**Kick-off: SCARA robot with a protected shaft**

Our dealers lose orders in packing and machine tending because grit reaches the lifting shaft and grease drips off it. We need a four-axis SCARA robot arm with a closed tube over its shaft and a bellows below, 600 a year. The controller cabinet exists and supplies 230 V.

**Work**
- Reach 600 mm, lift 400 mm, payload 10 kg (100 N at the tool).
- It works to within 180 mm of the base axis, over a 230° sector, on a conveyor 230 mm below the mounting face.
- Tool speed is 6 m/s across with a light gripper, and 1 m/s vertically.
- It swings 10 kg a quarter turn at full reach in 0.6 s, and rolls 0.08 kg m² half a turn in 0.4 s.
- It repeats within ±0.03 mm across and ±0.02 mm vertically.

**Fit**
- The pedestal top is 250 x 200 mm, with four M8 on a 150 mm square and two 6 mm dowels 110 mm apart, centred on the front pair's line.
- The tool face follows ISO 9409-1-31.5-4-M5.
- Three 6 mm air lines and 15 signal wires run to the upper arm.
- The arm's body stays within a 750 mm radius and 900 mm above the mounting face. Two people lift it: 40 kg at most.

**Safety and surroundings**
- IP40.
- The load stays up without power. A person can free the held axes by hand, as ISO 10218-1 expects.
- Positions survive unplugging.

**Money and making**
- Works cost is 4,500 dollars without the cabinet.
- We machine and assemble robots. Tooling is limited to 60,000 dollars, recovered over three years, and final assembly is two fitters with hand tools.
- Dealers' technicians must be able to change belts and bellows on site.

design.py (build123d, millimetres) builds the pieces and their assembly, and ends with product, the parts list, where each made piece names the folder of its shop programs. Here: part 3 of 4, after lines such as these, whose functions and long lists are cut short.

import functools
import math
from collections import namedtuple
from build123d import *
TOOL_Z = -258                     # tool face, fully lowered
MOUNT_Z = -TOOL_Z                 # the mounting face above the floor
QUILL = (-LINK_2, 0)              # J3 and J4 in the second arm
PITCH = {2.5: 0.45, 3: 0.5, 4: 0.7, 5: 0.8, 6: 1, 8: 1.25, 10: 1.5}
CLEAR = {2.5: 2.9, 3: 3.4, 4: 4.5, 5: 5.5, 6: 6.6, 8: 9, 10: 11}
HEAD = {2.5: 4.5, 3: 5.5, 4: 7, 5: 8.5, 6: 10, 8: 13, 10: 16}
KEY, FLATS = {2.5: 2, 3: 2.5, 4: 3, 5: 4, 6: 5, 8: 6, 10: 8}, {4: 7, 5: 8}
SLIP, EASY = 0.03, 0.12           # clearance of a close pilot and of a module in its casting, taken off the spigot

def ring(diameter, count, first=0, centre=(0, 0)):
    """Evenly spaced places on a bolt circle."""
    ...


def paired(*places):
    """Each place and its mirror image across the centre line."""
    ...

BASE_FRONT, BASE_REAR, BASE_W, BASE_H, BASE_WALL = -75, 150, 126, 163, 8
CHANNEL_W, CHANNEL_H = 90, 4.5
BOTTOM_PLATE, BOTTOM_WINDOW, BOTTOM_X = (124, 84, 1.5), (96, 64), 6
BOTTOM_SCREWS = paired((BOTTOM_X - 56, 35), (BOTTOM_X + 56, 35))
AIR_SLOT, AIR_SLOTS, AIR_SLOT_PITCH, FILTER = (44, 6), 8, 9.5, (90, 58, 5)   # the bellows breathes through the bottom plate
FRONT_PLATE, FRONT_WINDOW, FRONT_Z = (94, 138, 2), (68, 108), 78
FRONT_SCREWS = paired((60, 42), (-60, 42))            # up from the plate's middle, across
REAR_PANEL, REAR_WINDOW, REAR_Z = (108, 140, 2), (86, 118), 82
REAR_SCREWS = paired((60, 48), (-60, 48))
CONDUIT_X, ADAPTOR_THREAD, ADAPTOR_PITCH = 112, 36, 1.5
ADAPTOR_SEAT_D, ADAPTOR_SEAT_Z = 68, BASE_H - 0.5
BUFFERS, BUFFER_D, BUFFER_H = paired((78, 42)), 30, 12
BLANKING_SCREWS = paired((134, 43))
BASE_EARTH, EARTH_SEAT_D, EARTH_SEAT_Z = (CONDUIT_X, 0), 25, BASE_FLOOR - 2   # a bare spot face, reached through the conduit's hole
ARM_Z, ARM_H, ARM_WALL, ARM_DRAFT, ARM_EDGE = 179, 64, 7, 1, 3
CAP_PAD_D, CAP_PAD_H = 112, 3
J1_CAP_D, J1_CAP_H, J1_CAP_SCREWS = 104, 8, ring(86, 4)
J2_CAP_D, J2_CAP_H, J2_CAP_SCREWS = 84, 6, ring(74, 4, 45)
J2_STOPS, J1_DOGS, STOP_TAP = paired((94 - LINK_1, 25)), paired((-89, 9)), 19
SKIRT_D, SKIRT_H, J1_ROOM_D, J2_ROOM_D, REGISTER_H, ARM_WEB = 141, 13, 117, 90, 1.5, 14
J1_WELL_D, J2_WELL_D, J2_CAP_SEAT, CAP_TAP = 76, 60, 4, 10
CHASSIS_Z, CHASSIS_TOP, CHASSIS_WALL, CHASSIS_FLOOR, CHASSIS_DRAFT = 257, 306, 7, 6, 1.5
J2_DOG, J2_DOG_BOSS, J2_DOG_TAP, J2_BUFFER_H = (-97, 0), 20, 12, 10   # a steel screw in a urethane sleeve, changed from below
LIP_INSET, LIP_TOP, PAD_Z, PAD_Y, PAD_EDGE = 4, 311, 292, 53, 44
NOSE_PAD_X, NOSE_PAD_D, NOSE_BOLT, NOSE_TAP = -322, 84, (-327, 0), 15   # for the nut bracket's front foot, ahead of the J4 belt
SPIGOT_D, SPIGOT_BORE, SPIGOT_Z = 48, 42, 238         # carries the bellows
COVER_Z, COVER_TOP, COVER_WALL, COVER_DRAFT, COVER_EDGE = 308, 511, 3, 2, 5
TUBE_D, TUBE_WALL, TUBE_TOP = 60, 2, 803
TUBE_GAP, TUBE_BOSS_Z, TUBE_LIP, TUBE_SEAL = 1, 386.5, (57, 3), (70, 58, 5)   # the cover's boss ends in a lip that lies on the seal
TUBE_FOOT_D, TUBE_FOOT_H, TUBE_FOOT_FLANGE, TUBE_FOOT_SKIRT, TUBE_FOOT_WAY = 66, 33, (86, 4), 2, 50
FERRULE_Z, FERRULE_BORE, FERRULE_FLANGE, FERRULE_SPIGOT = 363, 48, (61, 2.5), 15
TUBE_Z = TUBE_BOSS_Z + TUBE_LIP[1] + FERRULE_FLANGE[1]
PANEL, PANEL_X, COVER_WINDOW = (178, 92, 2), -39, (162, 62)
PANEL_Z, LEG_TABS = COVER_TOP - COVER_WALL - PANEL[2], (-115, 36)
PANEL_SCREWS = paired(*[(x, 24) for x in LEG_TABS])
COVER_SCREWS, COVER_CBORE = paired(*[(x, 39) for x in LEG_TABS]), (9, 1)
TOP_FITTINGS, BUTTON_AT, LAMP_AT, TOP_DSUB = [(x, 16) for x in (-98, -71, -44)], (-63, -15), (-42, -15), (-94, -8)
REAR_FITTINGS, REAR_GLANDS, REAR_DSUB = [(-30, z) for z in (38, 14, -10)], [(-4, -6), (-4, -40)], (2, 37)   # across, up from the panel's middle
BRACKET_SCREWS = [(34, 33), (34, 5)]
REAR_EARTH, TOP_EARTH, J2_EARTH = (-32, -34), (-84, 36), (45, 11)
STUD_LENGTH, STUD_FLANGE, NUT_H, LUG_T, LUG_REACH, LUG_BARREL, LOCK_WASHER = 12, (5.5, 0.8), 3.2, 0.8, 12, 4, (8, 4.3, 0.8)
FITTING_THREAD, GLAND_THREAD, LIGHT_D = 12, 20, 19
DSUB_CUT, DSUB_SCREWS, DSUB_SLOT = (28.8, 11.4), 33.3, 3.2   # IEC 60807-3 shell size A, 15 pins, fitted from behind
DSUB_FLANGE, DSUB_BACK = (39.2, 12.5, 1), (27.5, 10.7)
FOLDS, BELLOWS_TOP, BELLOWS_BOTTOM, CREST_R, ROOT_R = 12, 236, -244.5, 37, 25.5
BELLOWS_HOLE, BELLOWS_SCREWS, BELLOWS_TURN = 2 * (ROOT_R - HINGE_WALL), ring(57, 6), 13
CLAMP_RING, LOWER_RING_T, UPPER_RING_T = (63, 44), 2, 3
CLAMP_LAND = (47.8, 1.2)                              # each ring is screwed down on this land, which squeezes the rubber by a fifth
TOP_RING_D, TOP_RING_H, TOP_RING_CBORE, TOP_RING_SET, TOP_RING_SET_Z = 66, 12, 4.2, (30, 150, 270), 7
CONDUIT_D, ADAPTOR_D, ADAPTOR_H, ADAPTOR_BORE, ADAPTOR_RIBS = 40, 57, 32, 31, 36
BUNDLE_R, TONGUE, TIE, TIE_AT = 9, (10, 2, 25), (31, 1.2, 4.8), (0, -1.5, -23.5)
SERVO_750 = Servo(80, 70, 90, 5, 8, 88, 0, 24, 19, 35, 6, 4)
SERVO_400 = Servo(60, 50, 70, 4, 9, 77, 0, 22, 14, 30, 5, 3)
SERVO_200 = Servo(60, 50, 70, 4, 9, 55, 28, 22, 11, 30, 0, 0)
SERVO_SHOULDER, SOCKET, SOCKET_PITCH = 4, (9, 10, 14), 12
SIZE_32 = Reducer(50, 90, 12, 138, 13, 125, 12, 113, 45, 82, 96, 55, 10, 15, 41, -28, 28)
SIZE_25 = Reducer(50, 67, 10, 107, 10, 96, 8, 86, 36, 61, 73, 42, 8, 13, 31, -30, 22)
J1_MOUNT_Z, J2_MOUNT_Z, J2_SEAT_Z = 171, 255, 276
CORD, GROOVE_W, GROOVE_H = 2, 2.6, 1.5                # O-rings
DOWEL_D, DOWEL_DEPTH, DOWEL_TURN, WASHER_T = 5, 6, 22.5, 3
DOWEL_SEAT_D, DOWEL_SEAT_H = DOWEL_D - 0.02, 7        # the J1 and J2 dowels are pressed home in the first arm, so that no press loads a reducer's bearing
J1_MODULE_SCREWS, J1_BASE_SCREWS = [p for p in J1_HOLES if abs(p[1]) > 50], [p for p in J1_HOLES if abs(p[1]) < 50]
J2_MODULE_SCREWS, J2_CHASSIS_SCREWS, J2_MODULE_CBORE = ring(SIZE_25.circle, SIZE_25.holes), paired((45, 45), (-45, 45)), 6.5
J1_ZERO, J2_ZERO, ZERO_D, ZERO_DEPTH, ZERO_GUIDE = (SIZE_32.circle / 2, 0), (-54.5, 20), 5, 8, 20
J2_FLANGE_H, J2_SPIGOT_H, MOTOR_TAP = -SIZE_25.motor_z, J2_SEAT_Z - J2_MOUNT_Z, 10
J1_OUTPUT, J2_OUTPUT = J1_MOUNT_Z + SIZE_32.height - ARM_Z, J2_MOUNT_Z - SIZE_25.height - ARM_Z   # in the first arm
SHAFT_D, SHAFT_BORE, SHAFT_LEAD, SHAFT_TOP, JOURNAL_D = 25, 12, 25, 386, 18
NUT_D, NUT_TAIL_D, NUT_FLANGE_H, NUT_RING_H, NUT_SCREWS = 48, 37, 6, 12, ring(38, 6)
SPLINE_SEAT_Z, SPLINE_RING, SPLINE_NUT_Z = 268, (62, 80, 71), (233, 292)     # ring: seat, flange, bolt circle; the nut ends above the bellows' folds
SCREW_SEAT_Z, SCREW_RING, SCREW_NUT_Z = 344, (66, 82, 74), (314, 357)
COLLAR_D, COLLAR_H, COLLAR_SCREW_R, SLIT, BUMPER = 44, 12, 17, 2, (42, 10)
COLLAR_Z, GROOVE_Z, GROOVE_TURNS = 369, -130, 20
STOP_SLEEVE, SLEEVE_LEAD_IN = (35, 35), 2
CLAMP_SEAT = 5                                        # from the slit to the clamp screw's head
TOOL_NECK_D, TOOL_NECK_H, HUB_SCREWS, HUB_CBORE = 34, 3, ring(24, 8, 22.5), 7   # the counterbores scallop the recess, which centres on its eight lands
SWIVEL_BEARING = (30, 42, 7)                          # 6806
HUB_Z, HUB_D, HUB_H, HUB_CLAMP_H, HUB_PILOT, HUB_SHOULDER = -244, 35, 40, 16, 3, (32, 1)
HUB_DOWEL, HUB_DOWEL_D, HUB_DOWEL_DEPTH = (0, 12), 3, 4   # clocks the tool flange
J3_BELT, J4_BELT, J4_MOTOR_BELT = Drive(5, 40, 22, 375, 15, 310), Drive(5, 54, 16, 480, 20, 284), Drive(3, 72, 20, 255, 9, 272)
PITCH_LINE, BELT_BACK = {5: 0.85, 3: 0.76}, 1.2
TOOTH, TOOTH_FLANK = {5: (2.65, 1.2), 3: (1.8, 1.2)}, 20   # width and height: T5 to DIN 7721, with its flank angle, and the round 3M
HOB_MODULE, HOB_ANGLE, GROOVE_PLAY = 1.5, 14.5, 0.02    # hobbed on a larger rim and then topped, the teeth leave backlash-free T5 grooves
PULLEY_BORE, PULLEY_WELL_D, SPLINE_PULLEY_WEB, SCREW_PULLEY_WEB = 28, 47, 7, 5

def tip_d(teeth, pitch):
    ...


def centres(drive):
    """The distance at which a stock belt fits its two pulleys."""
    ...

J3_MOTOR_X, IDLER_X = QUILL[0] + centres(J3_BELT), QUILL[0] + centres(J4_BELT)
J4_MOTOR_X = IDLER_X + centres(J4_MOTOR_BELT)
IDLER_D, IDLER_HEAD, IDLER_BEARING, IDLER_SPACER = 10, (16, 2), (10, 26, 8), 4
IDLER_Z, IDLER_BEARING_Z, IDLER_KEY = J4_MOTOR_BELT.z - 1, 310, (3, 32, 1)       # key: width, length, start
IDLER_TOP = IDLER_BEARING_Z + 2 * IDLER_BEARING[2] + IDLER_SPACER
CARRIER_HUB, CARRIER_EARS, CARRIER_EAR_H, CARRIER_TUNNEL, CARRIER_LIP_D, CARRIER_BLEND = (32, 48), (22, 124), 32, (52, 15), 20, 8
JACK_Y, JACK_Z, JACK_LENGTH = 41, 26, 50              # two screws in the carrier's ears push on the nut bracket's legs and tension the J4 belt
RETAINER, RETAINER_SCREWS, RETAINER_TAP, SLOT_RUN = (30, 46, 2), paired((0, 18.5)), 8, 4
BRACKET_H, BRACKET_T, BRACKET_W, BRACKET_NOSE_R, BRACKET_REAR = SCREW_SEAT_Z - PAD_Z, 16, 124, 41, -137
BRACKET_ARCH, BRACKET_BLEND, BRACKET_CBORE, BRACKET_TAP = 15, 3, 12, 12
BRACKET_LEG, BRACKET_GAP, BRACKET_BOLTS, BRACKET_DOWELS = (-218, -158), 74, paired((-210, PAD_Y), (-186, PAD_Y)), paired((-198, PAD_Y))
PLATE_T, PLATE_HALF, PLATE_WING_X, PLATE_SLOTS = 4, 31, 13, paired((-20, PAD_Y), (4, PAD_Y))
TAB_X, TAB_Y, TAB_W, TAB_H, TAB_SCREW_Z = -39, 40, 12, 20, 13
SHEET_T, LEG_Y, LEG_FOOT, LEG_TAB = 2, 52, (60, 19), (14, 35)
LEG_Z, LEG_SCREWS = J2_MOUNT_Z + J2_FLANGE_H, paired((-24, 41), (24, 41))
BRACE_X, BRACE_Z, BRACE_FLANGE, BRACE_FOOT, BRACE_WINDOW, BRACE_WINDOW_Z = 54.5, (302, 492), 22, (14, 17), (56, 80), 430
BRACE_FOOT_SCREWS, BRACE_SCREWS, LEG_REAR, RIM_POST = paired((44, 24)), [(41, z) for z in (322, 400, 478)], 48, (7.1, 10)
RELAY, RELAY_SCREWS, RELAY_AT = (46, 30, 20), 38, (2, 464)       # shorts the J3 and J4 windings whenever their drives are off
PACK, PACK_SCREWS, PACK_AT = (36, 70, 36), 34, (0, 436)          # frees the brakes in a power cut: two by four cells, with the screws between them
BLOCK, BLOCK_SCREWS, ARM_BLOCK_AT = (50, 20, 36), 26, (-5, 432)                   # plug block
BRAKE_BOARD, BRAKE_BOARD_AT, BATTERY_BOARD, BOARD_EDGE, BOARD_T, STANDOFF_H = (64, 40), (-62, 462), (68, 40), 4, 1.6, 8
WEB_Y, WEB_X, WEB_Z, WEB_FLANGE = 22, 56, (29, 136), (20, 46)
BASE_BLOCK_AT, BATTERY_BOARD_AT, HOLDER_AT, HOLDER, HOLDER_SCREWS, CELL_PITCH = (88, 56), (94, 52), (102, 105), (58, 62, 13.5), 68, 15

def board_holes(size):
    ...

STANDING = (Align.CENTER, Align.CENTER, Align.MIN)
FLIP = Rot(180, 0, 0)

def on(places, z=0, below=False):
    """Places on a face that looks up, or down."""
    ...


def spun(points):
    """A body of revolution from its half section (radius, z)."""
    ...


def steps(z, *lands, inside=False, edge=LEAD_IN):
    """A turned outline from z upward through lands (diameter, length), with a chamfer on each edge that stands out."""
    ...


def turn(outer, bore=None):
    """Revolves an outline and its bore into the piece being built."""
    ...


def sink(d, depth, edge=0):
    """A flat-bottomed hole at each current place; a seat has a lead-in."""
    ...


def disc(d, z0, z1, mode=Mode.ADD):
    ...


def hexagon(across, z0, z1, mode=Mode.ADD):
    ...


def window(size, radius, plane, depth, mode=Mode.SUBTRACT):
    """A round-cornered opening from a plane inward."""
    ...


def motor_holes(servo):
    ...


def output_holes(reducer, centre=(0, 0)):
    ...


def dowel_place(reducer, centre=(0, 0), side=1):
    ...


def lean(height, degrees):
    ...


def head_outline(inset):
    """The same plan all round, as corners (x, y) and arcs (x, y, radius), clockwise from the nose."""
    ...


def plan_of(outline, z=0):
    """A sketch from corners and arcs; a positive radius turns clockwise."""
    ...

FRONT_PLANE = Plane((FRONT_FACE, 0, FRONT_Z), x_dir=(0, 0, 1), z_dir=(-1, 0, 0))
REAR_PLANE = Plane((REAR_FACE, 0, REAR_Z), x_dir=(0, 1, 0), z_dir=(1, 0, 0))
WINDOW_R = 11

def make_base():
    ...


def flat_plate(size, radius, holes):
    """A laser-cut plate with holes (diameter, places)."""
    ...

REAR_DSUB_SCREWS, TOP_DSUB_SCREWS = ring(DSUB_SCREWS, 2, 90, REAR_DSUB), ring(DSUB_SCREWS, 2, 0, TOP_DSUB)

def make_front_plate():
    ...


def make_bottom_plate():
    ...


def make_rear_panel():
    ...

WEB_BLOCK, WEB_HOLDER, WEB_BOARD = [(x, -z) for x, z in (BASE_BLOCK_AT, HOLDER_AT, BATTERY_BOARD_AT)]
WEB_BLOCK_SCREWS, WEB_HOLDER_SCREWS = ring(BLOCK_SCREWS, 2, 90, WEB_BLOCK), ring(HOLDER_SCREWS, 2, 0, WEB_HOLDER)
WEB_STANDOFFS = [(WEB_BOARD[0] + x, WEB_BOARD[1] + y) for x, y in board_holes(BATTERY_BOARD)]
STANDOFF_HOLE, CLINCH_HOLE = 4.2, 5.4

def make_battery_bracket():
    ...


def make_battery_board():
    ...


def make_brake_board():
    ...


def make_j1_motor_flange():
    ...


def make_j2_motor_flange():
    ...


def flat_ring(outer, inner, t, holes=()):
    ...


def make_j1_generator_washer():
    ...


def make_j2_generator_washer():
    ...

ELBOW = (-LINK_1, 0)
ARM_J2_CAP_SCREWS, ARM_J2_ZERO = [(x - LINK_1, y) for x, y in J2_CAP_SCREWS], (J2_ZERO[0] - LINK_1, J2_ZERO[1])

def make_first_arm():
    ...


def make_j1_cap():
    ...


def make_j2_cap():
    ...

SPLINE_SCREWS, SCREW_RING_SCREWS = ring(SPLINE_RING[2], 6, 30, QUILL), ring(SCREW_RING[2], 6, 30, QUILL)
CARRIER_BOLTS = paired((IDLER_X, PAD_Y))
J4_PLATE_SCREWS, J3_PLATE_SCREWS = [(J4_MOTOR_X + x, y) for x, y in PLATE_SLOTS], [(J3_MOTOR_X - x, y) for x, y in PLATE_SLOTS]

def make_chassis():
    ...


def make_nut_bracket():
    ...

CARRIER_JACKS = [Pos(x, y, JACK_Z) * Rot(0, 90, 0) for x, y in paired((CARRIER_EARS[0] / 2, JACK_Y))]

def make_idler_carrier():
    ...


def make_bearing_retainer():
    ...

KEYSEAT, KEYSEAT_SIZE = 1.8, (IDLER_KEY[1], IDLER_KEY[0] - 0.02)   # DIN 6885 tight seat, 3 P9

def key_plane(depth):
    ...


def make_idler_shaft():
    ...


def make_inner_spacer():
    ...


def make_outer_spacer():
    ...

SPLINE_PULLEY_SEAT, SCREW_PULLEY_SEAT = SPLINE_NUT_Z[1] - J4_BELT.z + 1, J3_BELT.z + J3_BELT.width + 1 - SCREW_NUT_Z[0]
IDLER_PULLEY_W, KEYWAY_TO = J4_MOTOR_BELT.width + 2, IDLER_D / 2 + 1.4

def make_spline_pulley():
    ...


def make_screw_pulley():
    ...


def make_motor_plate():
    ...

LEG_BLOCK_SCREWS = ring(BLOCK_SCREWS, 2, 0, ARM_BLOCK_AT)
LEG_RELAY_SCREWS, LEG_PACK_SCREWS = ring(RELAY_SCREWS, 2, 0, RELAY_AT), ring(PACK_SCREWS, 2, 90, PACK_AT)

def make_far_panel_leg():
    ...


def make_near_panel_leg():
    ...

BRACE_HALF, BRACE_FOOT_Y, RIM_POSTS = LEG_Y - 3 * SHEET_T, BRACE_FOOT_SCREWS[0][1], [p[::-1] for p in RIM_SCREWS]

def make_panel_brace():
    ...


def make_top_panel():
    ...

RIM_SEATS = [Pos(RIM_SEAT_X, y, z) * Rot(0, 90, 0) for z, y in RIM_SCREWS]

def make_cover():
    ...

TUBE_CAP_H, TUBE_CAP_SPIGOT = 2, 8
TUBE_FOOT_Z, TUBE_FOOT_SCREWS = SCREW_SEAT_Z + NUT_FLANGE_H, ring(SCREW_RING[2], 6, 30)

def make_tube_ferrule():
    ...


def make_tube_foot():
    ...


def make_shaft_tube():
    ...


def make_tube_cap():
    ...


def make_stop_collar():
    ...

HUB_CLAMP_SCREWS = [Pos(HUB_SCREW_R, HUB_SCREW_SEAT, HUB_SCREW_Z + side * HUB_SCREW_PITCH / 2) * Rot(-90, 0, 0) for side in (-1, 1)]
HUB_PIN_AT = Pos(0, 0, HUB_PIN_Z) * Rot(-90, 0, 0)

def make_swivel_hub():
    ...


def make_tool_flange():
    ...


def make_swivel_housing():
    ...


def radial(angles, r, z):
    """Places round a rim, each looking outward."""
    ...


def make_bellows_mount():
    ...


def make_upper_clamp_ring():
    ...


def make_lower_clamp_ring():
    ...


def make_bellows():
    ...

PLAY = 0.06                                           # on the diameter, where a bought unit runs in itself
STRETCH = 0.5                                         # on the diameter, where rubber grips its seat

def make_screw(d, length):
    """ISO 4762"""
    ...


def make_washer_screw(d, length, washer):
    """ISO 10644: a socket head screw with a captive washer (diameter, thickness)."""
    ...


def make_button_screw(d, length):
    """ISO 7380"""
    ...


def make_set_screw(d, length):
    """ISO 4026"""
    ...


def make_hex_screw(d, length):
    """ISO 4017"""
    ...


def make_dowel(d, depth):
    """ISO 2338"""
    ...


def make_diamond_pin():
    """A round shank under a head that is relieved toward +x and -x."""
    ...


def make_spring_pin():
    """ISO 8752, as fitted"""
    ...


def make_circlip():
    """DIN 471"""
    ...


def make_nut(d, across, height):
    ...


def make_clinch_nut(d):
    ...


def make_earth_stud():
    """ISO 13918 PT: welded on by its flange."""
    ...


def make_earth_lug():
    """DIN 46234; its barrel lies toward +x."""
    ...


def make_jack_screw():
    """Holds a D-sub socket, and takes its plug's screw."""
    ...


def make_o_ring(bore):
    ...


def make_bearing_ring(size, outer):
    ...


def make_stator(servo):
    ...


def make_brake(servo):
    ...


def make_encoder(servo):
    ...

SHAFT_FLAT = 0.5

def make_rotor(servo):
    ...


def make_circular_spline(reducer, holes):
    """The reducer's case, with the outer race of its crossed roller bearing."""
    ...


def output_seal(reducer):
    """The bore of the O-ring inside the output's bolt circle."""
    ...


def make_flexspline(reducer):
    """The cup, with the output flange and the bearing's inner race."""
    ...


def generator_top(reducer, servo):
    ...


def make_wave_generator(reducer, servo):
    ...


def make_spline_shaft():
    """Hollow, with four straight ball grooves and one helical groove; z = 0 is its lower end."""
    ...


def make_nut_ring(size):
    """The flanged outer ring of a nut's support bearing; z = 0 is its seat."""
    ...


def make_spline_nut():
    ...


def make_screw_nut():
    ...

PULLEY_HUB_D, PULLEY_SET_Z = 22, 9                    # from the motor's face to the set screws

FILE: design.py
def belt_tooth(pitch, play=0):
    """A tooth that points to -x from the belt's land at x = 0; with play, its groove."""
    width, height = (size + play for size in TOOTH[pitch])
    with BuildSketch() as tooth:
        if pitch == 5:
            Polygon(*[(x, side * (width / 2 + lean(x, TOOTH_FLANK))) for x, side in ((0.2, 1), (-height, 1), (-height, -1), (0.2, -1))], align=None)
        else:
            with Locations((width / 2 - height, 0)):
                Circle(width / 2)
                Rectangle(height - width / 2 + 0.2, width, align=(Align.MIN, Align.CENTER))
    return tooth.sketch


def stock_rim(teeth, pitch, z, width):
    """The grooved rim of a stock pulley."""
    with BuildSketch(Plane.XY.offset(z), mode=Mode.PRIVATE) as rim:
        Circle(tip_d(teeth, pitch) / 2)
        with PolarLocations(tip_d(teeth, pitch) / 2, teeth):
            add(belt_tooth(pitch, GROOVE_PLAY), mode=Mode.SUBTRACT)
    extrude(rim.sketch, width)


def make_idler_pulley():
    with BuildPart() as pulley:
        stock_rim(J4_MOTOR_BELT.large, J4_MOTOR_BELT.pitch, 0, IDLER_PULLEY_W)
        Box(KEYWAY_TO, IDLER_KEY[0], IDLER_PULLEY_W, align=(Align.MIN, Align.CENTER, Align.MIN), mode=Mode.SUBTRACT)
        Hole(IDLER_D / 2 + 0.01)
    return pulley.part


def make_flanged_pulley(drive, bore, hub=0):
    """A stock pulley; z = 0 is the end of its hub, or its lower flange."""
    tip, width = tip_d(drive.small, drive.pitch), drive.width + 2
    with BuildPart() as pulley:
        stock_rim(drive.small, drive.pitch, hub + 1, width)
        disc(tip + 4.5, hub, hub + 1)
        disc(tip + 4.5, hub + 1 + width, hub + 2 + width)
        if hub:
            disc(PULLEY_HUB_D, 0, hub)
            with Locations(*radial((0, 90), PULLEY_HUB_D / 2, PULLEY_SET_Z - SERVO_SHOULDER)):
                sink(4, PULLEY_HUB_D / 2)
        else:
            Box(KEYWAY_TO, IDLER_KEY[0], 100, align=(Align.MIN, Align.CENTER, Align.CENTER), mode=Mode.SUBTRACT)
        Hole(bore / 2 + 0.01)
    return pulley.part


def make_belt(drive):
    # Round the large pulley at the origin and the small one on +x. The teeth that lie in the pulleys are left out
    big, small, span = tip_d(drive.large, drive.pitch) / 2, tip_d(drive.small, drive.pitch) / 2, centres(drive)
    slope = math.asin((big - small) / span)
    s, c, tooth = math.sin(slope), math.cos(slope), TOOTH[drive.pitch][1]

    def loop(t):
        a, b = big + t, small + t
        return plan_of([(-a, 0), (a * s, a * c, a), (span + b * s, b * c), (span + b, 0, b), (span + b * s, -b * c, b), (a * s, -a * c), (-a, 0, a)])

    first, last = (math.sqrt(2 * r * tooth) + drive.pitch / 2 for r in (big, small))
    runs = [first + k * drive.pitch for k in range(int((span * c - first - last) // drive.pitch) + 1)]
    with BuildPart() as belt:
        extrude(loop(BELT_BACK), drive.width, dir=(0, 0, 1))
        extrude(loop(0), drive.width, dir=(0, 0, 1), mode=Mode.SUBTRACT)
        with BuildSketch():
            with Locations(*[Pos(big * s + run * c, side * (big * c - run * s)) * Rot(0, 0, side * (90 - math.degrees(slope))) for run in runs for side in (1, -1)]):
                add(belt_tooth(drive.pitch))
        extrude(amount=drive.width)
    return belt.part

def make_key():
    """DIN 6885 A"""
    with BuildPart() as key:
        with BuildSketch(key_plane(KEYSEAT)):
            SlotOverall(IDLER_KEY[1], IDLER_KEY[0])
        extrude(amount=IDLER_KEY[0])
    return key.part


def make_buffer(outside, seat, height, edge=1):
    """A urethane sleeve, stretched over its seat."""
    with BuildPart() as buffer:
        turn(steps(0, (outside, height), edge=edge), steps(0, (seat - STRETCH, height), inside=True))
    return buffer.part


def make_cover_seal():
    """As fitted: the cover squeezes the 3 mm strip to 2."""
    with BuildPart() as seal:
        extrude(plan_of(head_outline(0.3), CHASSIS_TOP), COVER_Z - CHASSIS_TOP, dir=(0, 0, 1))
        extrude(plan_of(head_outline(0.3 + COVER_WALL), CHASSIS_TOP), COVER_Z - CHASSIS_TOP, dir=(0, 0, 1), mode=Mode.SUBTRACT)
    return seal.part


def make_conduit_adaptor():
    """A flanged body under a ribbed nut, with a tongue for the cable tie."""
    with BuildPart() as adaptor:
        with Locations((0, TIE_AT[1] - TIE[0] / 2, -TONGUE[2])):
            Box(*TONGUE, align=(Align.CENTER, Align.MIN, Align.MIN))
        with Locations((*TIE_AT[:2], -TONGUE[2])):
            Cylinder(TIE[0] / 2, TONGUE[2], align=STANDING, mode=Mode.INTERSECT)
        turn(steps(9, (ADAPTOR_D - 1.5, ADAPTOR_H - 9), edge=1.5))
        with on(ring(ADAPTOR_D - 2.5, ADAPTOR_RIBS), 10.5):
            Cylinder(1.25, ADAPTOR_H - 13, align=STANDING)
        hexagon(46, 3, 9)
        disc(ADAPTOR_D - 1, 0, 3)
        disc(ADAPTOR_THREAD, -12, 0)
        disc(ADAPTOR_BORE, -12, ADAPTOR_H, Mode.SUBTRACT)
        disc(CONDUIT_D + 1, ADAPTOR_H - 12, ADAPTOR_H, Mode.SUBTRACT)
    return adaptor.part


def make_cable_tie():
    bore, t, width = TIE
    with BuildPart() as tie:
        disc(bore + 2 * t, 0, width)
        with Locations((-bore / 2, 0, 0)):
            Box(5, 6, width, align=(Align.MAX, Align.CENTER, Align.MIN))
        Hole(bore / 2)
    return tie.part


def make_air_filter():
    with BuildPart() as pad:
        window(FILTER[:2], WINDOW_R, Plane.XY, -FILTER[2], Mode.ADD)
    return pad.part


PANEL_DEPTH = 13                                      # of fittings, button and lamp behind a panel's face


def release_sleeve(grow, mode):
    """The release ring's sleeve, captive in the fitting by its barb."""
    disc(8 + grow, 7, 13, mode)
    disc(9.4 + grow, 7, 8.5 + grow, mode)


def make_air_fitting():
    with BuildPart() as fitting:
        hexagon(14, 0, 7)
        turn(steps(6, (12, 6), edge=1))
        disc(FITTING_THREAD, -PANEL_DEPTH, 0)
        Hole(3.1)
        release_sleeve(PLAY, Mode.SUBTRACT)
    return fitting.part


def make_release_ring():
    with BuildPart() as part:
        release_sleeve(0, Mode.ADD)
        disc(12, 13, 15)
        Hole(3.1)
    return part.part


def make_panel_light():
    """The release button and the lamp: a lens on a threaded body."""
    r = LIGHT_D / 2
    with BuildPart() as light:
        add(spun([(0, -PANEL_DEPTH), (FITTING_THREAD / 2, -PANEL_DEPTH), (FITTING_THREAD / 2, 0), (r, 0), (r, 6), (r - 1.5, 6.5), (r - 2, 9), (0, 9.5)]))
    return light.part


def make_gland():
    with BuildPart() as gland:
        disc(GLAND_THREAD, -8, 9)
        hexagon(24, 0, 4)
        hexagon(23, 8, 18)
        add(spun([(0, 18), (11, 18), (10.5, 21), (8.5, 24), (0, 24)]))
        Hole(6.5)
    return gland.part


def make_d_sub():
    """Its flange lies behind the panel, on z = 0."""
    with BuildPart() as socket:
        extrude(flat_plate(DSUB_FLANGE, 1.5, [(DSUB_SLOT, ring(DSUB_SCREWS, 2))]), -DSUB_FLANGE[2])
        window(DSUB_BACK, 2, Plane.XY, 4, Mode.ADD)
        window((23, 7), 1, Plane.XY, 8, Mode.ADD)
        with BuildSketch() as shell:
            Trapezoid(25, 8, 80)
            fillet(shell.vertices(), 2)
            with Locations(*[(2.77 * (k - 3.5), -1.4) for k in range(8)], *[(2.77 * (k - 3), 1.4) for k in range(7)]):
                Circle(0.55, mode=Mode.SUBTRACT)
        extrude(amount=6)
    return socket.part


def make_plug_block():
    """A housing with the harness's plugs in their sockets, each keyed by a cut corner; it is screwed on by its end at z = 0."""
    with BuildSketch() as joint:
        Polygon((-10, -7), (10, -7), (10, 4), (7, 7), (-10, 7), align=None)
        offset(amount=-0.6, mode=Mode.SUBTRACT)
    with BuildPart() as block:
        Box(*BLOCK, align=STANDING)
        for side in (1, -1):
            with BuildSketch(Plane((0, side * BLOCK[1] / 2, BLOCK[2] / 2 - 1), x_dir=(1, 0, 0), z_dir=(0, side, 0))):
                with GridLocations(24, 16, 2, 2):
                    add(joint.sketch)
            extrude(amount=-3, mode=Mode.SUBTRACT)
        with Locations(*[(x, side * BLOCK[1] / 2, BLOCK[2] - 2) for x in (-18, -6, 6, 18) for side in (1, -1)]):
            Box(4, 3, 2)
        with on(ring(BLOCK_SCREWS, 2), below=True):
            sink(4, 11)
    return block.part


def make_module(size, d, screws):
    """A closed housing, screwed on by its end at z = 0."""
    with BuildPart() as module:
        window(size[:2], 3, Plane.XY, -size[2], Mode.ADD)
        with on(screws, below=True):
            sink(d, 11)
    return module.part


CELL_D, CELL_LENGTH, CELL_Z, CELL_BAY = 14.3, 50.3, 10.5, 14.6      # IEC 60086 size AA
CELL_ROWS, HOLDER_EAR = [CELL_PITCH * (k - 1.5) for k in range(4)], 2.5


def make_cell():
    with BuildPart() as cell:
        turn(steps(0, (CELL_D, CELL_LENGTH - 1.2), edge=0.4))
        disc(5.1, 1, CELL_LENGTH)
    return cell.part


def make_cell_holder():
    with BuildPart() as holder:
        Box(*HOLDER, align=STANDING)
        with Locations(*[(0, y, CELL_Z + (CELL_BAY - CELL_D) / 2) for y in CELL_ROWS]):
            Cylinder(CELL_BAY / 2, CELL_LENGTH, rotation=(0, 90, 0), mode=Mode.SUBTRACT)
        with BuildSketch():
            SlotCenterToCenter(HOLDER_SCREWS, 8)
            with Locations(*ring(HOLDER_SCREWS, 2)):
                Circle(CLEAR[3] / 2, mode=Mode.SUBTRACT)
        extrude(amount=HOLDER_EAR)
    return holder.part


# ---------------------------------------------------------------- assembly

# Standard parts by their job: (designation, copies)
STANDARD = {
    "J1 motor screw": ("ISO4762 M5x16", 4), "J1 generator screw": ("ISO4762 M4x16", 1), "J1 module screw": ("ISO4762 M6x20", 4),
    "J1 flange screw": ("ISO4762 M5x30", 8), "J1 output screw": ("ISO4762 M10x25", 8), "J1 cap screw": ("ISO4762 M4x16", 4),
    "J1 stop screw": ("ISO4762 M10x16", 2), "Buffer screw": ("ISO4762 M10x16", 2), "Blanking screw": ("ISO7380 M4x6", 2),
    "Front plate screw": ("ISO4762 M4x10", 4), "Rear panel screw": ("ISO7380 M4x10", 4), "Bottom plate screw": ("ISO7380 M4x8", 4),
    "Battery bracket screw": ("ISO7380 M4x6", 2), "Bracket nut": ("CLINCH M4", 2), "Cell holder screw": ("ISO7380 M3x6", 2), "Holder nut": ("CLINCH M3", 2),
    "Earth screw": ("ISO7380 M4x8", 2), "Earth nut": ("ISO4032 M4", 4),
    "Plug block screw": ("ISO7380 M4x10", 4), "Relay screw": ("ISO7380 M3x8", 2), "Release battery screw": ("ISO7380 M4x10", 2), "Board screw": ("ISO7380 M3x6", 8), "D-sub nut": ("ISO4032 M3", 4),
    "J2 motor screw": ("ISO4762 M4x16", 4), "J2 generator screw": ("ISO4762 M3x12", 1), "J2 module screw": ("ISO4762 M6x30", 8),
    "J2 flange screw": ("ISO4762 M8x25", 4), "J2 output screw": ("ISO4762 M8x25", 8), "J2 cap screw": ("ISO7380 M4x12", 4),
    "J2 stop screw": ("ISO4762 M10x16", 2), "J2 buffer screw": ("ISO4762 M10x12", 1), "Spline ring screw": ("ISO4762 M4x12", 6), "Spline pulley screw": ("ISO4762 M4x16", 6),
    "Screw ring screw": ("ISO4762 M4x20", 6), "Screw pulley screw": ("ISO4762 M4x12", 6), "Nut bracket screw": ("ISO4762 M6x50", 4), "Bracket nose screw": ("ISO4762 M5x65", 1),
    "Retainer screw": ("ISO7380 M3x8", 2), "J3 motor screw": ("ISO4762 M4x16", 4), "J4 motor screw": ("ISO4762 M4x16", 4),
    "J3 tension screw": ("ISO4762 M4x20", 2), "J4 tension screw": ("ISO4017 M4x16", 2), "J3 lock nut": ("ISO4032 M4", 2), "J4 lock nut": ("ISO4032 M4", 2),
    "Carrier jack screw": (f"ISO4017 M5x{JACK_LENGTH}", 2), "Carrier lock nut": ("ISO4035 M5", 2), "Cover screw": ("ISO7380 M4x10", 6), "Hub dowel": ("ISO2338 3x8", 1),
    "J3 set screw": ("ISO4026 M4x5", 2), "J4 set screw": ("ISO4026 M4x5", 2), "Leg screw": ("ISO4762 M4x10", 6),
    "Brace screw": ("ISO7380 M4x8", 6), "Brace nut": ("CLINCH M4", 6), "Rim post": (f"STANDOFF M4x{RIM_POST[1]}", 2),
    "Top panel screw": ("ISO7380 M4x8", 4), "Collar screw": ("ISO4762 M4x16", 1), "Hub clamp screw": ("ISO4762 M3x16", 2),
    "Tool flange screw": ("ISO4762 M2.5x12", 8), "Upper bellows screw": ("ISO4762 M3x12", 6), "Lower bellows screw": ("ISO7380 M3x8", 6),
    "Mount set screw": ("ISO4026 M4x8", 3), "Bracket dowel": ("ISO2338 5x12", 2),
    "Clinch nut": ("CLINCH M4", 8), "Standoff": ("STANDOFF M3x8", 8), "Panel nut": ("ISO4035 M12x1", 8), "Cell": ("CELL AA", 4),
    "J1 input seal": (f"ORING {SIZE_32.pilot}x2", 1), "J1 output seal": (f"ORING {output_seal(SIZE_32)}x2", 1),
    "J2 input seal": (f"ORING {SIZE_25.pilot}x2", 1), "J2 output seal": (f"ORING {output_seal(SIZE_25)}x2", 1),
    "Idler bearing inner": ("BEARING 6000", 2), "Idler bearing outer": ("BEARING 6000", 2)}
WASHER_SCREWS = {"Carrier screw": (6, 45, (12, 1.6)), "Idler screw": (5, 12, (15, 1.2)), "J3 plate screw": (5, 14, (10, 1)), "J4 plate screw": (5, 14, (10, 1))}
BRIGHT = ("J1 cap screw", "J2 cap screw", "J1 stop screw", "J2 stop screw", "Buffer screw", "J2 buffer screw", "Blanking screw", "Front plate screw", "Rear panel screw", "Bottom plate screw",
          "Battery bracket screw", "Mount set screw", "Lower bellows screw", "Earth screw", "Earth nut")      # plated, as they are in view or carry earth
COPIES = {"Carrier screw": 2, "J3 plate screw": 4, "J4 plate screw": 4, "Buffer": 2, "Conduit adaptor": 2, "Air fitting": 6,
          "Red release ring": 2, "Green release ring": 2, "White release ring": 2, "Gland": 2, "Gland nut": 2,
          "D-sub": 2, "Plug block": 2, "Inner spacer": 2, "Motor plate": 2, "Cable tie": 2, "D-sub screw": 4, "Earth stud": 2, "Earth lug": 4, "Earth washer": 4,
          **{name: count for name, (_, count) in STANDARD.items()}}


def screw(name):
    if name in WASHER_SCREWS:
        return make_washer_screw(*WASHER_SCREWS[name])
    kind, size = STANDARD[name][0].split(" M")
    d, length = (float(v) for v in size.split("x"))
    return {"ISO4762": make_screw, "ISO7380": make_button_screw, "ISO4026": make_set_screw, "ISO4017": make_hex_screw}[kind](d, length)


def at(frame, places, z, piece, below=False):
    """Copies of a piece on a face of a frame."""
    return [frame * Pos(x, y, z) * (FLIP if below else Rot()) * piece for x, y in places]


def every(*names):
    """All copies of these pieces; a name with a number is that copy alone."""
    return [copy for name in names for copy in ([name] if name.rpartition("-")[2].isdigit() else [f"{name}-{k + 1}" for k in range(COPIES.get(name, 1))])]


def some(name, first, last):
    return [f"{name}-{k}" for k in range(first, last + 1)]


if __name__ == "__main__":
    CENTRE = [(0, 0)]
    base = Pos(0, 0, MOUNT_Z)
    arm, head = base * Pos(0, 0, ARM_Z), base * Pos(*ELBOW)
    quill, idler = head * Pos(*QUILL), head * Pos(IDLER_X, 0)
    front, rear, top = base * FRONT_PLANE.location, base * REAR_PLANE.location, head * Pos(0, 0, PANEL_Z)
    web = base * Plane((0, WEB_Y, 0), x_dir=(1, 0, 0), z_dir=(0, 1, 0)).location
    far_leg = head * Plane((0, LEG_Y, 0), x_dir=(1, 0, 0), z_dir=(0, -1, 0)).location
    near_leg = head * Plane((0, -LEG_Y, 0), x_dir=(-1, 0, 0), z_dir=(0, 1, 0)).location
    brace = head * Plane((BRACE_X, 0, 0), x_dir=(0, -1, 0), z_dir=(-1, 0, 0)).location
    brace_seats = [head * Pos(x, side * LEG_Y, z) * Rot(-90 * side, 0, 0) for side in (1, -1) for x, z in BRACE_SCREWS]
    j1, j2 = base * Pos(0, 0, J1_MOUNT_Z), head * Pos(0, 0, J2_MOUNT_Z) * FLIP
    j1_motor, j2_motor = j1 * Pos(0, 0, SIZE_32.motor_z), j2 * Pos(0, 0, SIZE_25.motor_z)
    j3_plate, j4_plate = head * Pos(J3_MOTOR_X, 0, SCREW_SEAT_Z + PLATE_T) * Rot(0, 180, 0), head * Pos(J4_MOTOR_X, 0, PAD_Z)
    j3_motor, j4_motor = head * Pos(J3_MOTOR_X, 0, SCREW_SEAT_Z + PLATE_T) * FLIP, j4_plate * Pos(0, 0, PLATE_T) * Rot(0, 0, 90) * FLIP
    j3_hub = SCREW_SEAT_Z + PLATE_T - SERVO_SHOULDER - J3_BELT.z - J3_BELT.width - 2
    j4_hub = PAD_Z + PLATE_T - SERVO_SHOULDER - J4_MOTOR_BELT.z - J4_MOTOR_BELT.width - 2
    j3_gap, j4_gap = J3_MOTOR_X - TAB_X - BRACKET_REAR, J4_MOTOR_X + TAB_X - IDLER_X - CARRIER_EARS[0] / 2
    spline_pulley = quill * Pos(0, 0, J4_BELT.z - 1)
    screw_pulley = quill * Pos(0, 0, J3_BELT.z + J3_BELT.width + 1) * FLIP
    mount, hub, tool = quill * Pos(0, 0, BELLOWS_TOP) * Rot(0, 0, BELLOWS_TURN), quill * Pos(0, 0, HUB_Z), quill * Pos(0, 0, TOOL_Z)
    swivel = quill * Pos(0, 0, BELLOWS_BOTTOM) * Rot(0, 0, BELLOWS_TURN)
    holder, battery_board = web * Pos(*WEB_HOLDER, SHEET_T), web * Pos(*WEB_BOARD, STANDOFF_H) * Rot(0, 0, 180)
    brake_board = near_leg * Pos(-BRAKE_BOARD_AT[0], BRAKE_BOARD_AT[1], STANDOFF_H)
    fittings = [rear * Pos(*p, REAR_PANEL[2]) for p in REAR_FITTINGS] + [top * Pos(*p, PANEL[2]) for p in TOP_FITTINGS]
    bearing_z = (IDLER_BEARING_Z, IDLER_TOP - IDLER_BEARING[2])
    set_screws = [radial([angle], SERVO_200.shaft / 2 - flat + 5, PULLEY_SET_Z)[0] for angle, flat in ((0, SHAFT_FLAT), (90, 0))]
    stator, rotor, brake, encoder = (make(SERVO_200) for make in (make_stator, make_rotor, make_brake, make_encoder))
    adaptor, fitting, release, d_sub, block, light = make_conduit_adaptor(), make_air_fitting(), make_release_ring(), make_d_sub(), make_plug_block(), make_panel_light()
    motor_plate, dowel, inner_spacer, standoff = make_motor_plate(), make_dowel(DOWEL_D, DOWEL_DEPTH), make_inner_spacer(), flat_ring(STANDOFF_HOLE, 3, STANDOFF_H)
    diamond_pin = Rot(0, 0, -DOWEL_TURN) * make_diamond_pin()   # relieved toward its joint's axis
    panel_nut, m4_nut, d_sub_nut = make_nut(FITTING_THREAD, 18, 6), make_nut(4, FLATS[4], NUT_H), make_nut(3, 5.5, 2.4)
    tie, stud, jack_screw, lug, lock_washer = make_cable_tie(), make_earth_stud(), make_jack_screw(), make_earth_lug(), flat_ring(*LOCK_WASHER)
    adaptors = [base * Pos(CONDUIT_X, 0, ADAPTOR_SEAT_Z), top * Pos(0, 0, PANEL[2])]
    # Each earth wire has its own terminal on bare metal: a lug under a serrated washer, on a stud between two nuts
    earth_screws = [base * Pos(*BASE_EARTH, EARTH_SEAT_Z) * Rot(0, 0, -90), j2 * Pos(*J2_EARTH, -J2_FLANGE_H) * FLIP * Rot(0, 0, 90)]
    earth_studs = [rear * Pos(*REAR_EARTH) * FLIP * Rot(0, 0, 90), top * Pos(*TOP_EARTH) * FLIP]
    earth_seats, on_washer = earth_screws + [place * Pos(0, 0, STUD_FLANGE[1] + NUT_H) for place in earth_studs], Pos(0, 0, LUG_T + LOCK_WASHER[2])
    carrier_jacks = [idler * Pos(0, 0, PAD_Z) * place for place in CARRIER_JACKS]
    jack_reach = BRACKET_LEG[1] + JACK_LENGTH - IDLER_X - CARRIER_EARS[0] / 2
    bearing_inner, bearing_outer = make_bearing_ring(IDLER_BEARING, False), make_bearing_ring(IDLER_BEARING, True)

    assembly = Compound(children=[
        base * make_base(),  # Base-1
        front * make_front_plate(),  # Front plate-1
        *at(front, FRONT_SCREWS, FRONT_PLATE[2], screw("Front plate screw")),  # Front plate screw
        base * Pos(BOTTOM_X, 0, CHANNEL_H - BOTTOM_PLATE[2]) * make_bottom_plate(),  # Bottom plate-1
        *at(base, BOTTOM_SCREWS, CHANNEL_H - BOTTOM_PLATE[2], screw("Bottom plate screw"), True),  # Bottom plate screw
        base * Pos(BOTTOM_X, 0, CHANNEL_H) * make_air_filter(),  # Air filter-1
        *at(base, BUFFERS, BASE_H, screw("Buffer screw")),  # Buffer screw
        *at(base, BUFFERS, BASE_H, make_buffer(BUFFER_D, HEAD[10], BUFFER_H)),  # Buffer
        *[place * stud for place in earth_studs],  # Earth stud
        *[place * lug for place in earth_seats],  # Earth lug
        *[place * Pos(0, 0, LUG_T) * lock_washer for place in earth_seats],  # Earth washer
        *[place * on_washer * screw("Earth screw") for place in earth_seats[:2]],  # Earth screw
        *[place * shift * m4_nut for place in earth_seats[2:] for shift in (Pos(0, 0, -NUT_H), on_washer)],  # Earth nut
        *at(base, BLANKING_SCREWS, BASE_H, screw("Blanking screw")),  # Blanking screw
        *[place * adaptor for place in adaptors],  # Conduit adaptor
        *[place * Pos(TIE_AT) * tie for place in adaptors],  # Cable tie
        rear * make_rear_panel(),  # Rear panel-1
        *at(rear, [p[::-1] for p in REAR_SCREWS], REAR_PANEL[2], screw("Rear panel screw")),  # Rear panel screw
        *at(rear, REAR_GLANDS, REAR_PANEL[2], make_gland()),  # Gland
        *at(rear, REAR_GLANDS, 0, make_nut(GLAND_THREAD, 24, 4), True),  # Gland nut
        rear * Pos(*REAR_DSUB) * Rot(0, 0, 90) * d_sub,  # D-sub-1
        *at(rear, REAR_DSUB_SCREWS, REAR_PANEL[2], jack_screw),  # D-sub screw
        *at(rear, REAR_DSUB_SCREWS, -DSUB_FLANGE[2], d_sub_nut, True),  # D-sub nut
        *[place * fitting for place in fittings],  # Air fitting
        *[place * release for place in fittings[0::3]],  # Red release ring
        *[place * release for place in fittings[1::3]],  # Green release ring
        *[place * release for place in fittings[2::3]],  # White release ring
        *at(rear, REAR_FITTINGS, 0, panel_nut, True),  # Panel nut
        web * make_battery_bracket(),  # Battery bracket-1
        *at(rear, BRACKET_SCREWS, -SHEET_T, make_clinch_nut(4), True),  # Bracket nut
        *at(rear, BRACKET_SCREWS, REAR_PANEL[2], screw("Battery bracket screw")),  # Battery bracket screw
        web * Pos(*WEB_BLOCK) * FLIP * Rot(0, 0, 90) * block,  # Plug block-1
        *at(web, WEB_BLOCK_SCREWS, SHEET_T, screw("Plug block screw")),  # Plug block screw
        holder * make_cell_holder(),  # Cell holder-1
        *at(web, WEB_HOLDER_SCREWS, 0, make_clinch_nut(3), True),  # Holder nut
        *at(holder, ring(HOLDER_SCREWS, 2), HOLDER_EAR, screw("Cell holder screw")),  # Cell holder screw
        *[holder * Pos(-CELL_LENGTH / 2, y, CELL_Z) * Rot(0, 90, 0) * cell for cell in [make_cell()] for y in CELL_ROWS],  # Cell
        *at(web, WEB_STANDOFFS, 0, standoff),  # Standoff
        battery_board * make_battery_board(),  # Battery board-1
        *at(battery_board, board_holes(BATTERY_BOARD), BOARD_T, screw("Board screw")),  # Board screw

        j1 * make_j1_motor_flange(),  # J1 motor flange-1
        j1_motor * make_stator(SERVO_750),  # J1 stator-1
        j1_motor * make_encoder(SERVO_750),  # J1 encoder-1
        j1_motor * make_rotor(SERVO_750),  # J1 rotor-1
        *at(j1_motor, motor_holes(SERVO_750), -SERVO_750.flange, screw("J1 motor screw"), True),  # J1 motor screw
        j1 * make_wave_generator(SIZE_32, SERVO_750),  # J1 wave generator-1
        j1 * Pos(0, 0, generator_top(SIZE_32, SERVO_750)) * make_j1_generator_washer(),  # J1 generator washer-1
        *at(j1, CENTRE, generator_top(SIZE_32, SERVO_750) + WASHER_T, screw("J1 generator screw")),  # J1 generator screw
        j1 * make_circular_spline(SIZE_32, [(CLEAR[6], J1_MODULE_SCREWS), (CLEAR[5], J1_BASE_SCREWS + [J1_ZERO])]),  # J1 circular spline-1
        j1 * make_flexspline(SIZE_32),  # J1 flexspline-1
        j1 * Pos(0, 0, -GROOVE_H / 2) * make_o_ring(SIZE_32.pilot),  # J1 input seal-1
        j1 * Pos(0, 0, SIZE_32.height - GROOVE_H / 2) * make_o_ring(output_seal(SIZE_32)),  # J1 output seal-1
        *at(j1, J1_MODULE_SCREWS, SIZE_32.flange_h, screw("J1 module screw")),  # J1 module screw
        *at(j1, J1_BASE_SCREWS, SIZE_32.flange_h, screw("J1 flange screw")),  # J1 flange screw
        *at(arm, dowel_place(SIZE_32), J1_OUTPUT + DOWEL_SEAT_H, diamond_pin, True),  # J1 dowel

        arm * make_first_arm(),  # First arm-1
        *at(arm, output_holes(SIZE_32), J1_OUTPUT + ARM_WEB, screw("J1 output screw")),  # J1 output screw
        arm * Pos(0, 0, ARM_H + CAP_PAD_H) * make_j1_cap(),  # J1 cap-1
        *at(arm, J1_CAP_SCREWS, ARM_H + CAP_PAD_H + J1_CAP_H, screw("J1 cap screw")),  # J1 cap screw
        *at(arm, J1_DOGS, 0, screw("J1 stop screw"), True),  # J1 stop screw
        *at(arm, J2_STOPS, ARM_H, screw("J2 stop screw")),  # J2 stop screw
        *at(arm, output_holes(SIZE_25, ELBOW), J2_OUTPUT - ARM_WEB, screw("J2 output screw"), True),  # J2 output screw
        arm * Pos(*ELBOW, J2_CAP_SEAT) * FLIP * make_j2_cap(),  # J2 cap-1
        *at(arm, ARM_J2_CAP_SCREWS, J2_CAP_SEAT - J2_CAP_H, screw("J2 cap screw"), True),  # J2 cap screw

        j2 * make_j2_motor_flange(),  # J2 motor flange-1
        j2_motor * make_stator(SERVO_400),  # J2 stator-1
        j2_motor * make_encoder(SERVO_400),  # J2 encoder-1
        j2_motor * make_rotor(SERVO_400),  # J2 rotor-1
        *at(j2_motor, motor_holes(SERVO_400), -SERVO_400.flange, screw("J2 motor screw"), True),  # J2 motor screw
        j2 * make_wave_generator(SIZE_25, SERVO_400),  # J2 wave generator-1
        j2 * Pos(0, 0, generator_top(SIZE_25, SERVO_400)) * make_j2_generator_washer(),  # J2 generator washer-1
        *at(j2, CENTRE, generator_top(SIZE_25, SERVO_400) + WASHER_T, screw("J2 generator screw")),  # J2 generator screw
        j2 * make_circular_spline(SIZE_25, [(6, J2_MODULE_SCREWS)]),  # J2 circular spline-1
        j2 * make_flexspline(SIZE_25),  # J2 flexspline-1
        j2 * Pos(0, 0, -GROOVE_H / 2) * make_o_ring(SIZE_25.pilot),  # J2 input seal-1
        j2 * Pos(0, 0, SIZE_25.height - GROOVE_H / 2) * make_o_ring(output_seal(SIZE_25)),  # J2 output seal-1
        *at(j2, J2_MODULE_SCREWS, J2_MODULE_CBORE - J2_FLANGE_H, screw("J2 module screw"), True),  # J2 module screw
        *at(j2, J2_CHASSIS_SCREWS, -J2_FLANGE_H, screw("J2 flange screw"), True),  # J2 flange screw
        *at(arm, dowel_place(SIZE_25, ELBOW, -1), J2_OUTPUT - DOWEL_SEAT_H, diamond_pin),  # J2 dowel

        head * make_chassis(),  # Chassis-1
        *at(head, [J2_DOG], CHASSIS_Z, screw("J2 buffer screw"), True),  # J2 buffer screw
        *at(head, [J2_DOG], CHASSIS_Z, make_buffer(BUFFER_D, HEAD[10], J2_BUFFER_H), True),  # J2 buffer
        quill * Pos(0, 0, SPLINE_SEAT_Z) * make_nut_ring(SPLINE_RING),  # Spline nut bearing-1
        quill * Pos(0, 0, SPLINE_SEAT_Z) * make_spline_nut(),  # Spline nut-1
        *at(head, SPLINE_SCREWS, SPLINE_SEAT_Z + NUT_FLANGE_H, screw("Spline ring screw")),  # Spline ring screw
        spline_pulley * make_spline_pulley(),  # Spline pulley-1
        *at(spline_pulley, NUT_SCREWS, SPLINE_PULLEY_SEAT + SPLINE_PULLEY_WEB, screw("Spline pulley screw")),  # Spline pulley screw
        quill * Pos(0, 0, J4_BELT.z) * make_belt(J4_BELT),  # J4 belt-1
        idler * Pos(0, 0, PAD_Z) * make_idler_carrier(),  # Idler carrier-1
        *at(head, CARRIER_BOLTS, PAD_Z + CARRIER_EAR_H, screw("Carrier screw")),  # Carrier screw
        *[place * Pos(0, 0, jack_reach) * Rot(0, 0, 30) * screw("Carrier jack screw") for place in carrier_jacks],  # Carrier jack screw
        *[place * Rot(0, 0, 30) * make_nut(5, FLATS[5], 2.7) for place in carrier_jacks],  # Carrier lock nut
        *[idler * Pos(0, 0, z) * bearing_outer for z in bearing_z],  # Idler bearing outer
        *[idler * Pos(0, 0, z) * bearing_inner for z in bearing_z],  # Idler bearing inner
        idler * Pos(0, 0, bearing_z[1] - IDLER_SPACER) * make_outer_spacer(),  # Outer spacer-1
        *[idler * Pos(0, 0, z - IDLER_SPACER) * inner_spacer for z in bearing_z],  # Inner spacer
        idler * Pos(0, 0, IDLER_TOP) * make_bearing_retainer(),  # Bearing retainer-1

        *at(idler, RETAINER_SCREWS, IDLER_TOP + RETAINER[2], screw("Retainer screw")),  # Retainer screw
        idler * Pos(0, 0, IDLER_Z) * make_idler_shaft(),  # Idler shaft-1
        idler * Pos(0, 0, IDLER_Z) * make_key(),  # Idler key-1
        idler * Pos(0, 0, IDLER_Z) * make_idler_pulley(),  # Idler pulley-1
        idler * Pos(0, 0, J4_BELT.z - 2) * make_flanged_pulley(J4_BELT, IDLER_D),  # Idler pinion-1
        *at(idler, CENTRE, IDLER_TOP, screw("Idler screw")),  # Idler screw
        idler * Pos(0, 0, J4_MOTOR_BELT.z) * make_belt(J4_MOTOR_BELT),  # J4 motor belt-1
        j4_plate * motor_plate,  # Motor plate-1
        j4_motor * stator,  # J4 stator-1
        j4_motor * brake,  # J4 brake-1
        j4_motor * encoder,  # J4 encoder-1
        j4_motor * rotor,  # J4 rotor-1
        *at(j4_motor, motor_holes(SERVO_200), -SERVO_200.flange, screw("J4 motor screw"), True),  # J4 motor screw
        j4_motor * Pos(0, 0, SERVO_SHOULDER) * make_flanged_pulley(J4_MOTOR_BELT, SERVO_200.shaft, j4_hub),  # J4 motor pulley-1
        *[j4_motor * place * screw("J4 set screw") for place in set_screws],  # J4 set screw
        *at(head, J4_PLATE_SCREWS, PAD_Z + PLATE_T, screw("J4 plate screw")),  # J4 plate screw
        *[j4_plate * Pos(x - j4_gap + 16, y, TAB_SCREW_Z) * Rot(0, 90, 0) * screw("J4 tension screw") for x, y in paired((TAB_X, TAB_Y))],  # J4 tension screw
        *[j4_plate * Pos(x + PLATE_T, y, TAB_SCREW_Z) * Rot(0, 90, 0) * m4_nut for x, y in paired((TAB_X, TAB_Y))],  # J4 lock nut

        head * Pos(0, 0, PAD_Z) * make_nut_bracket(),  # Nut bracket-1
        *at(head, BRACKET_DOWELS, PAD_Z - DOWEL_DEPTH, dowel),  # Bracket dowel
        *at(head, BRACKET_BOLTS, SCREW_SEAT_Z - BRACKET_CBORE, screw("Nut bracket screw")),  # Nut bracket screw
        head * Pos(*NOSE_BOLT, SCREW_SEAT_Z) * screw("Bracket nose screw"),  # Bracket nose screw-1
        quill * Pos(0, 0, SCREW_SEAT_Z) * make_nut_ring(SCREW_RING),  # Screw nut bearing-1
        quill * Pos(0, 0, SCREW_SEAT_Z) * make_screw_nut(),  # Screw nut-1
        quill * Pos(0, 0, TUBE_FOOT_Z) * make_tube_foot(),  # Tube foot-1
        *at(head, SCREW_RING_SCREWS, TUBE_FOOT_Z + TUBE_FOOT_FLANGE[1], screw("Screw ring screw")),  # Screw ring screw
        screw_pulley * make_screw_pulley(),  # Screw pulley-1
        *at(screw_pulley, NUT_SCREWS, SCREW_PULLEY_SEAT + SCREW_PULLEY_WEB, screw("Screw pulley screw")),  # Screw pulley screw
        quill * Pos(0, 0, J3_BELT.z) * make_belt(J3_BELT),  # J3 belt-1
        j3_plate * motor_plate,  # Motor plate-2
        j3_motor * stator,  # J3 stator-1
        j3_motor * brake,  # J3 brake-1
        j3_motor * encoder,  # J3 encoder-1
        j3_motor * rotor,  # J3 rotor-1
        *at(j3_motor, motor_holes(SERVO_200), -SERVO_200.flange, screw("J3 motor screw"), True),  # J3 motor screw
        j3_motor * Pos(0, 0, SERVO_SHOULDER) * make_flanged_pulley(J3_BELT, SERVO_200.shaft, j3_hub),  # J3 motor pulley-1
        *[j3_motor * place * screw("J3 set screw") for place in set_screws],  # J3 set screw
        *at(head, J3_PLATE_SCREWS, SCREW_SEAT_Z + PLATE_T, screw("J3 plate screw")),  # J3 plate screw
        *[j3_plate * Pos(x + j3_gap - 20, y, TAB_SCREW_Z) * Rot(0, -90, 0) * screw("J3 tension screw") for x, y in paired((TAB_X, TAB_Y))],  # J3 tension screw
        *[j3_plate * Pos(x, y, TAB_SCREW_Z) * Rot(0, -90, 0) * m4_nut for x, y in paired((TAB_X, TAB_Y))],  # J3 lock nut

        hub * make_spline_shaft(),  # Spline shaft-1
        quill * Pos(0, 0, COLLAR_Z) * make_stop_collar(),  # Stop collar-1
        quill * Pos(COLLAR_SCREW_R, CLAMP_SEAT, COLLAR_Z + COLLAR_H / 2) * Rot(-90, 0, 0) * screw("Collar screw"),  # Collar screw-1
        quill * Pos(0, 0, COLLAR_Z + COLLAR_H) * make_circlip(),  # Shaft circlip-1
        quill * Pos(0, 0, COLLAR_Z - BUMPER[1]) * flat_ring(BUMPER[0], SHAFT_D + 0.1, BUMPER[1]),  # Bumper-1
        hub * Pos(0, 0, HUB_H) * make_buffer(STOP_SLEEVE[0], SHAFT_D, STOP_SLEEVE[1], SLEEVE_LEAD_IN),  # Stop sleeve-1
        hub * make_swivel_hub(),  # Swivel hub-1
        *[hub * place * screw("Hub clamp screw") for place in HUB_CLAMP_SCREWS],  # Hub clamp screw
        hub * Pos(*HUB_DOWEL, -HUB_DOWEL_DEPTH) * make_dowel(HUB_DOWEL_D, HUB_DOWEL_DEPTH),  # Hub dowel-1
        hub * HUB_PIN_AT * make_spring_pin(),  # Hub pin-1
        hub * Pos(0, 0, HUB_PILOT) * make_bearing_ring(SWIVEL_BEARING, False),  # Swivel bearing inner-1
        hub * Pos(0, 0, HUB_PILOT) * make_bearing_ring(SWIVEL_BEARING, True),  # Swivel bearing outer-1
        tool * make_tool_flange(),  # Tool flange-1
        *at(tool, HUB_SCREWS, HUB_CBORE, screw("Tool flange screw"), True),  # Tool flange screw
        swivel * make_swivel_housing(),  # Swivel housing-1
        swivel * Pos(0, 0, -LOWER_RING_T) * make_lower_clamp_ring(),  # Lower clamp ring-1
        *at(swivel, BELLOWS_SCREWS, -LOWER_RING_T, screw("Lower bellows screw"), True),  # Lower bellows screw
        quill * Rot(0, 0, BELLOWS_TURN) * make_bellows(),  # Bellows-1
        mount * make_bellows_mount(),  # Bellows mount-1
        mount * Pos(0, 0, -CLAMP_LAND[1] - UPPER_RING_T) * make_upper_clamp_ring(),  # Upper clamp ring-1
        *at(mount, BELLOWS_SCREWS, TOP_RING_H - TOP_RING_CBORE, screw("Upper bellows screw")),  # Upper bellows screw
        *[mount * place * screw("Mount set screw") for place in radial(TOP_RING_SET, (SPIGOT_D - SLIP) / 2 + 8, TOP_RING_SET_Z)],  # Mount set screw

        far_leg * make_far_panel_leg(),  # Far panel leg-1
        near_leg * make_near_panel_leg(),  # Near panel leg-1
        brace * make_panel_brace(),  # Panel brace-1
        *at(head, LEG_SCREWS + BRACE_FOOT_SCREWS, LEG_Z + SHEET_T, screw("Leg screw")),  # Leg screw
        *[place * Pos(0, 0, -2 * SHEET_T) * FLIP * make_clinch_nut(4) for place in brace_seats],  # Brace nut
        *[place * screw("Brace screw") for place in brace_seats],  # Brace screw
        *at(brace, RIM_POSTS, SHEET_T, flat_ring(RIM_POST[0], 4, RIM_POST[1]), True),  # Rim post
        *at(head, PANEL_SCREWS + COVER_SCREWS, PANEL_Z - SHEET_T, make_clinch_nut(4), True),  # Clinch nut
        far_leg * Pos(*ARM_BLOCK_AT, SHEET_T) * block,  # Plug block-2
        *at(far_leg, LEG_BLOCK_SCREWS, 0, screw("Plug block screw"), True),  # Plug block screw
        far_leg * Pos(*RELAY_AT, SHEET_T) * make_module(RELAY, 3, ring(RELAY_SCREWS, 2)),  # Winding relay-1
        *at(far_leg, LEG_RELAY_SCREWS, 0, screw("Relay screw"), True),  # Relay screw
        near_leg * Pos(-PACK_AT[0], PACK_AT[1], SHEET_T) * make_module(PACK, 4, ring(PACK_SCREWS, 2, 90)),  # Release battery-1
        *at(near_leg, [(-x, y) for x, y in LEG_PACK_SCREWS], 0, screw("Release battery screw"), True),  # Release battery screw
        *at(brake_board, board_holes(BRAKE_BOARD), -STANDOFF_H, standoff),  # Standoff
        brake_board * make_brake_board(),  # Brake board-1
        *at(brake_board, board_holes(BRAKE_BOARD), BOARD_T, screw("Board screw")),  # Board screw
        head * make_cover_seal(),  # Cover seal-1
        quill * Pos(0, 0, TUBE_FOOT_Z + TUBE_FOOT_H) * flat_ring(*TUBE_SEAL),  # Tube seal-1
        head * make_cover(),  # Cover-1
        *at(head, COVER_SCREWS, COVER_TOP - COVER_CBORE[1], screw("Cover screw")),  # Cover screw
        *[head * place * screw("Cover screw") for place in RIM_SEATS],  # Cover screw
        quill * Pos(0, 0, FERRULE_Z) * make_tube_ferrule(),  # Tube ferrule-1
        quill * Pos(0, 0, TUBE_Z) * make_shaft_tube(),  # Shaft tube-1
        quill * Pos(0, 0, TUBE_TOP - TUBE_CAP_H) * make_tube_cap(),  # Tube cap-1
        top * make_top_panel(),  # Top panel-1
        *at(top, PANEL_SCREWS, PANEL[2], screw("Top panel screw")),  # Top panel screw
        top * FLIP * make_nut(ADAPTOR_THREAD, 46, 6),  # Adaptor nut-1
        top * Pos(*BUTTON_AT, PANEL[2]) * light,  # Brake release button-1
        top * Pos(*LAMP_AT, PANEL[2]) * light,  # Status lamp-1
        *[top * Pos(*p) * Rot(0, 0, 30) * FLIP * panel_nut for p in TOP_FITTINGS + [BUTTON_AT, LAMP_AT]],  # Panel nut
        top * Pos(*TOP_DSUB) * d_sub,  # D-sub-2
        *at(top, TOP_DSUB_SCREWS, PANEL[2], jack_screw),  # D-sub screw
        *at(top, TOP_DSUB_SCREWS, -DSUB_FLANGE[2], Rot(0, 0, 30) * d_sub_nut, True),  # D-sub nut
    ])

    UP, DOWN, AHEAD, BACK, NEAR, FAR = [0, 0, 1], [0, 0, -1], [-1, 0, 0], [1, 0, 0], [0, -1, 0], [0, 1, 0]
    WHITE, ALLOY, CAST, SHEET, STEEL = "#f2f2f2 paint", "aluminium 6061-T6", "aluminium A356", "steel DC01", "steel C45"

    def where(frame, x=0, y=0, z=0):
        return [round(v, 3) for v in (frame * Pos(x, y, z)).position]

    def made(name, material, finish, threads=()):
        return {name: {"folder": name.lower().replace(" ", "_"), "material": material, "finish": finish, **({"threads": list(threads)} if threads else {})}}

    def bought(name, sold_as, material, finish, grams, threads=()):
        return {name: {"bought": sold_as, "material": material, "finish": finish, "grams": grams, **({"threads": list(threads)} if threads else {})}}

    def threads(d, places, z0, z1, pitch=None, male=False):
        return [{"male": male, "d": d, "pitch": pitch or PITCH[d], "from": [x, y, z0], "to": [x, y, z1]} for x, y in places]

    def washer_screw(name, grams):
        d, length, washer = WASHER_SCREWS[name]
        return bought(name, f"socket head screw with captive washer ISO 10644 M{d}x{length}", "steel", "zinc steel", grams, threads(d, CENTRE, 0, washer[1] - length, male=True))
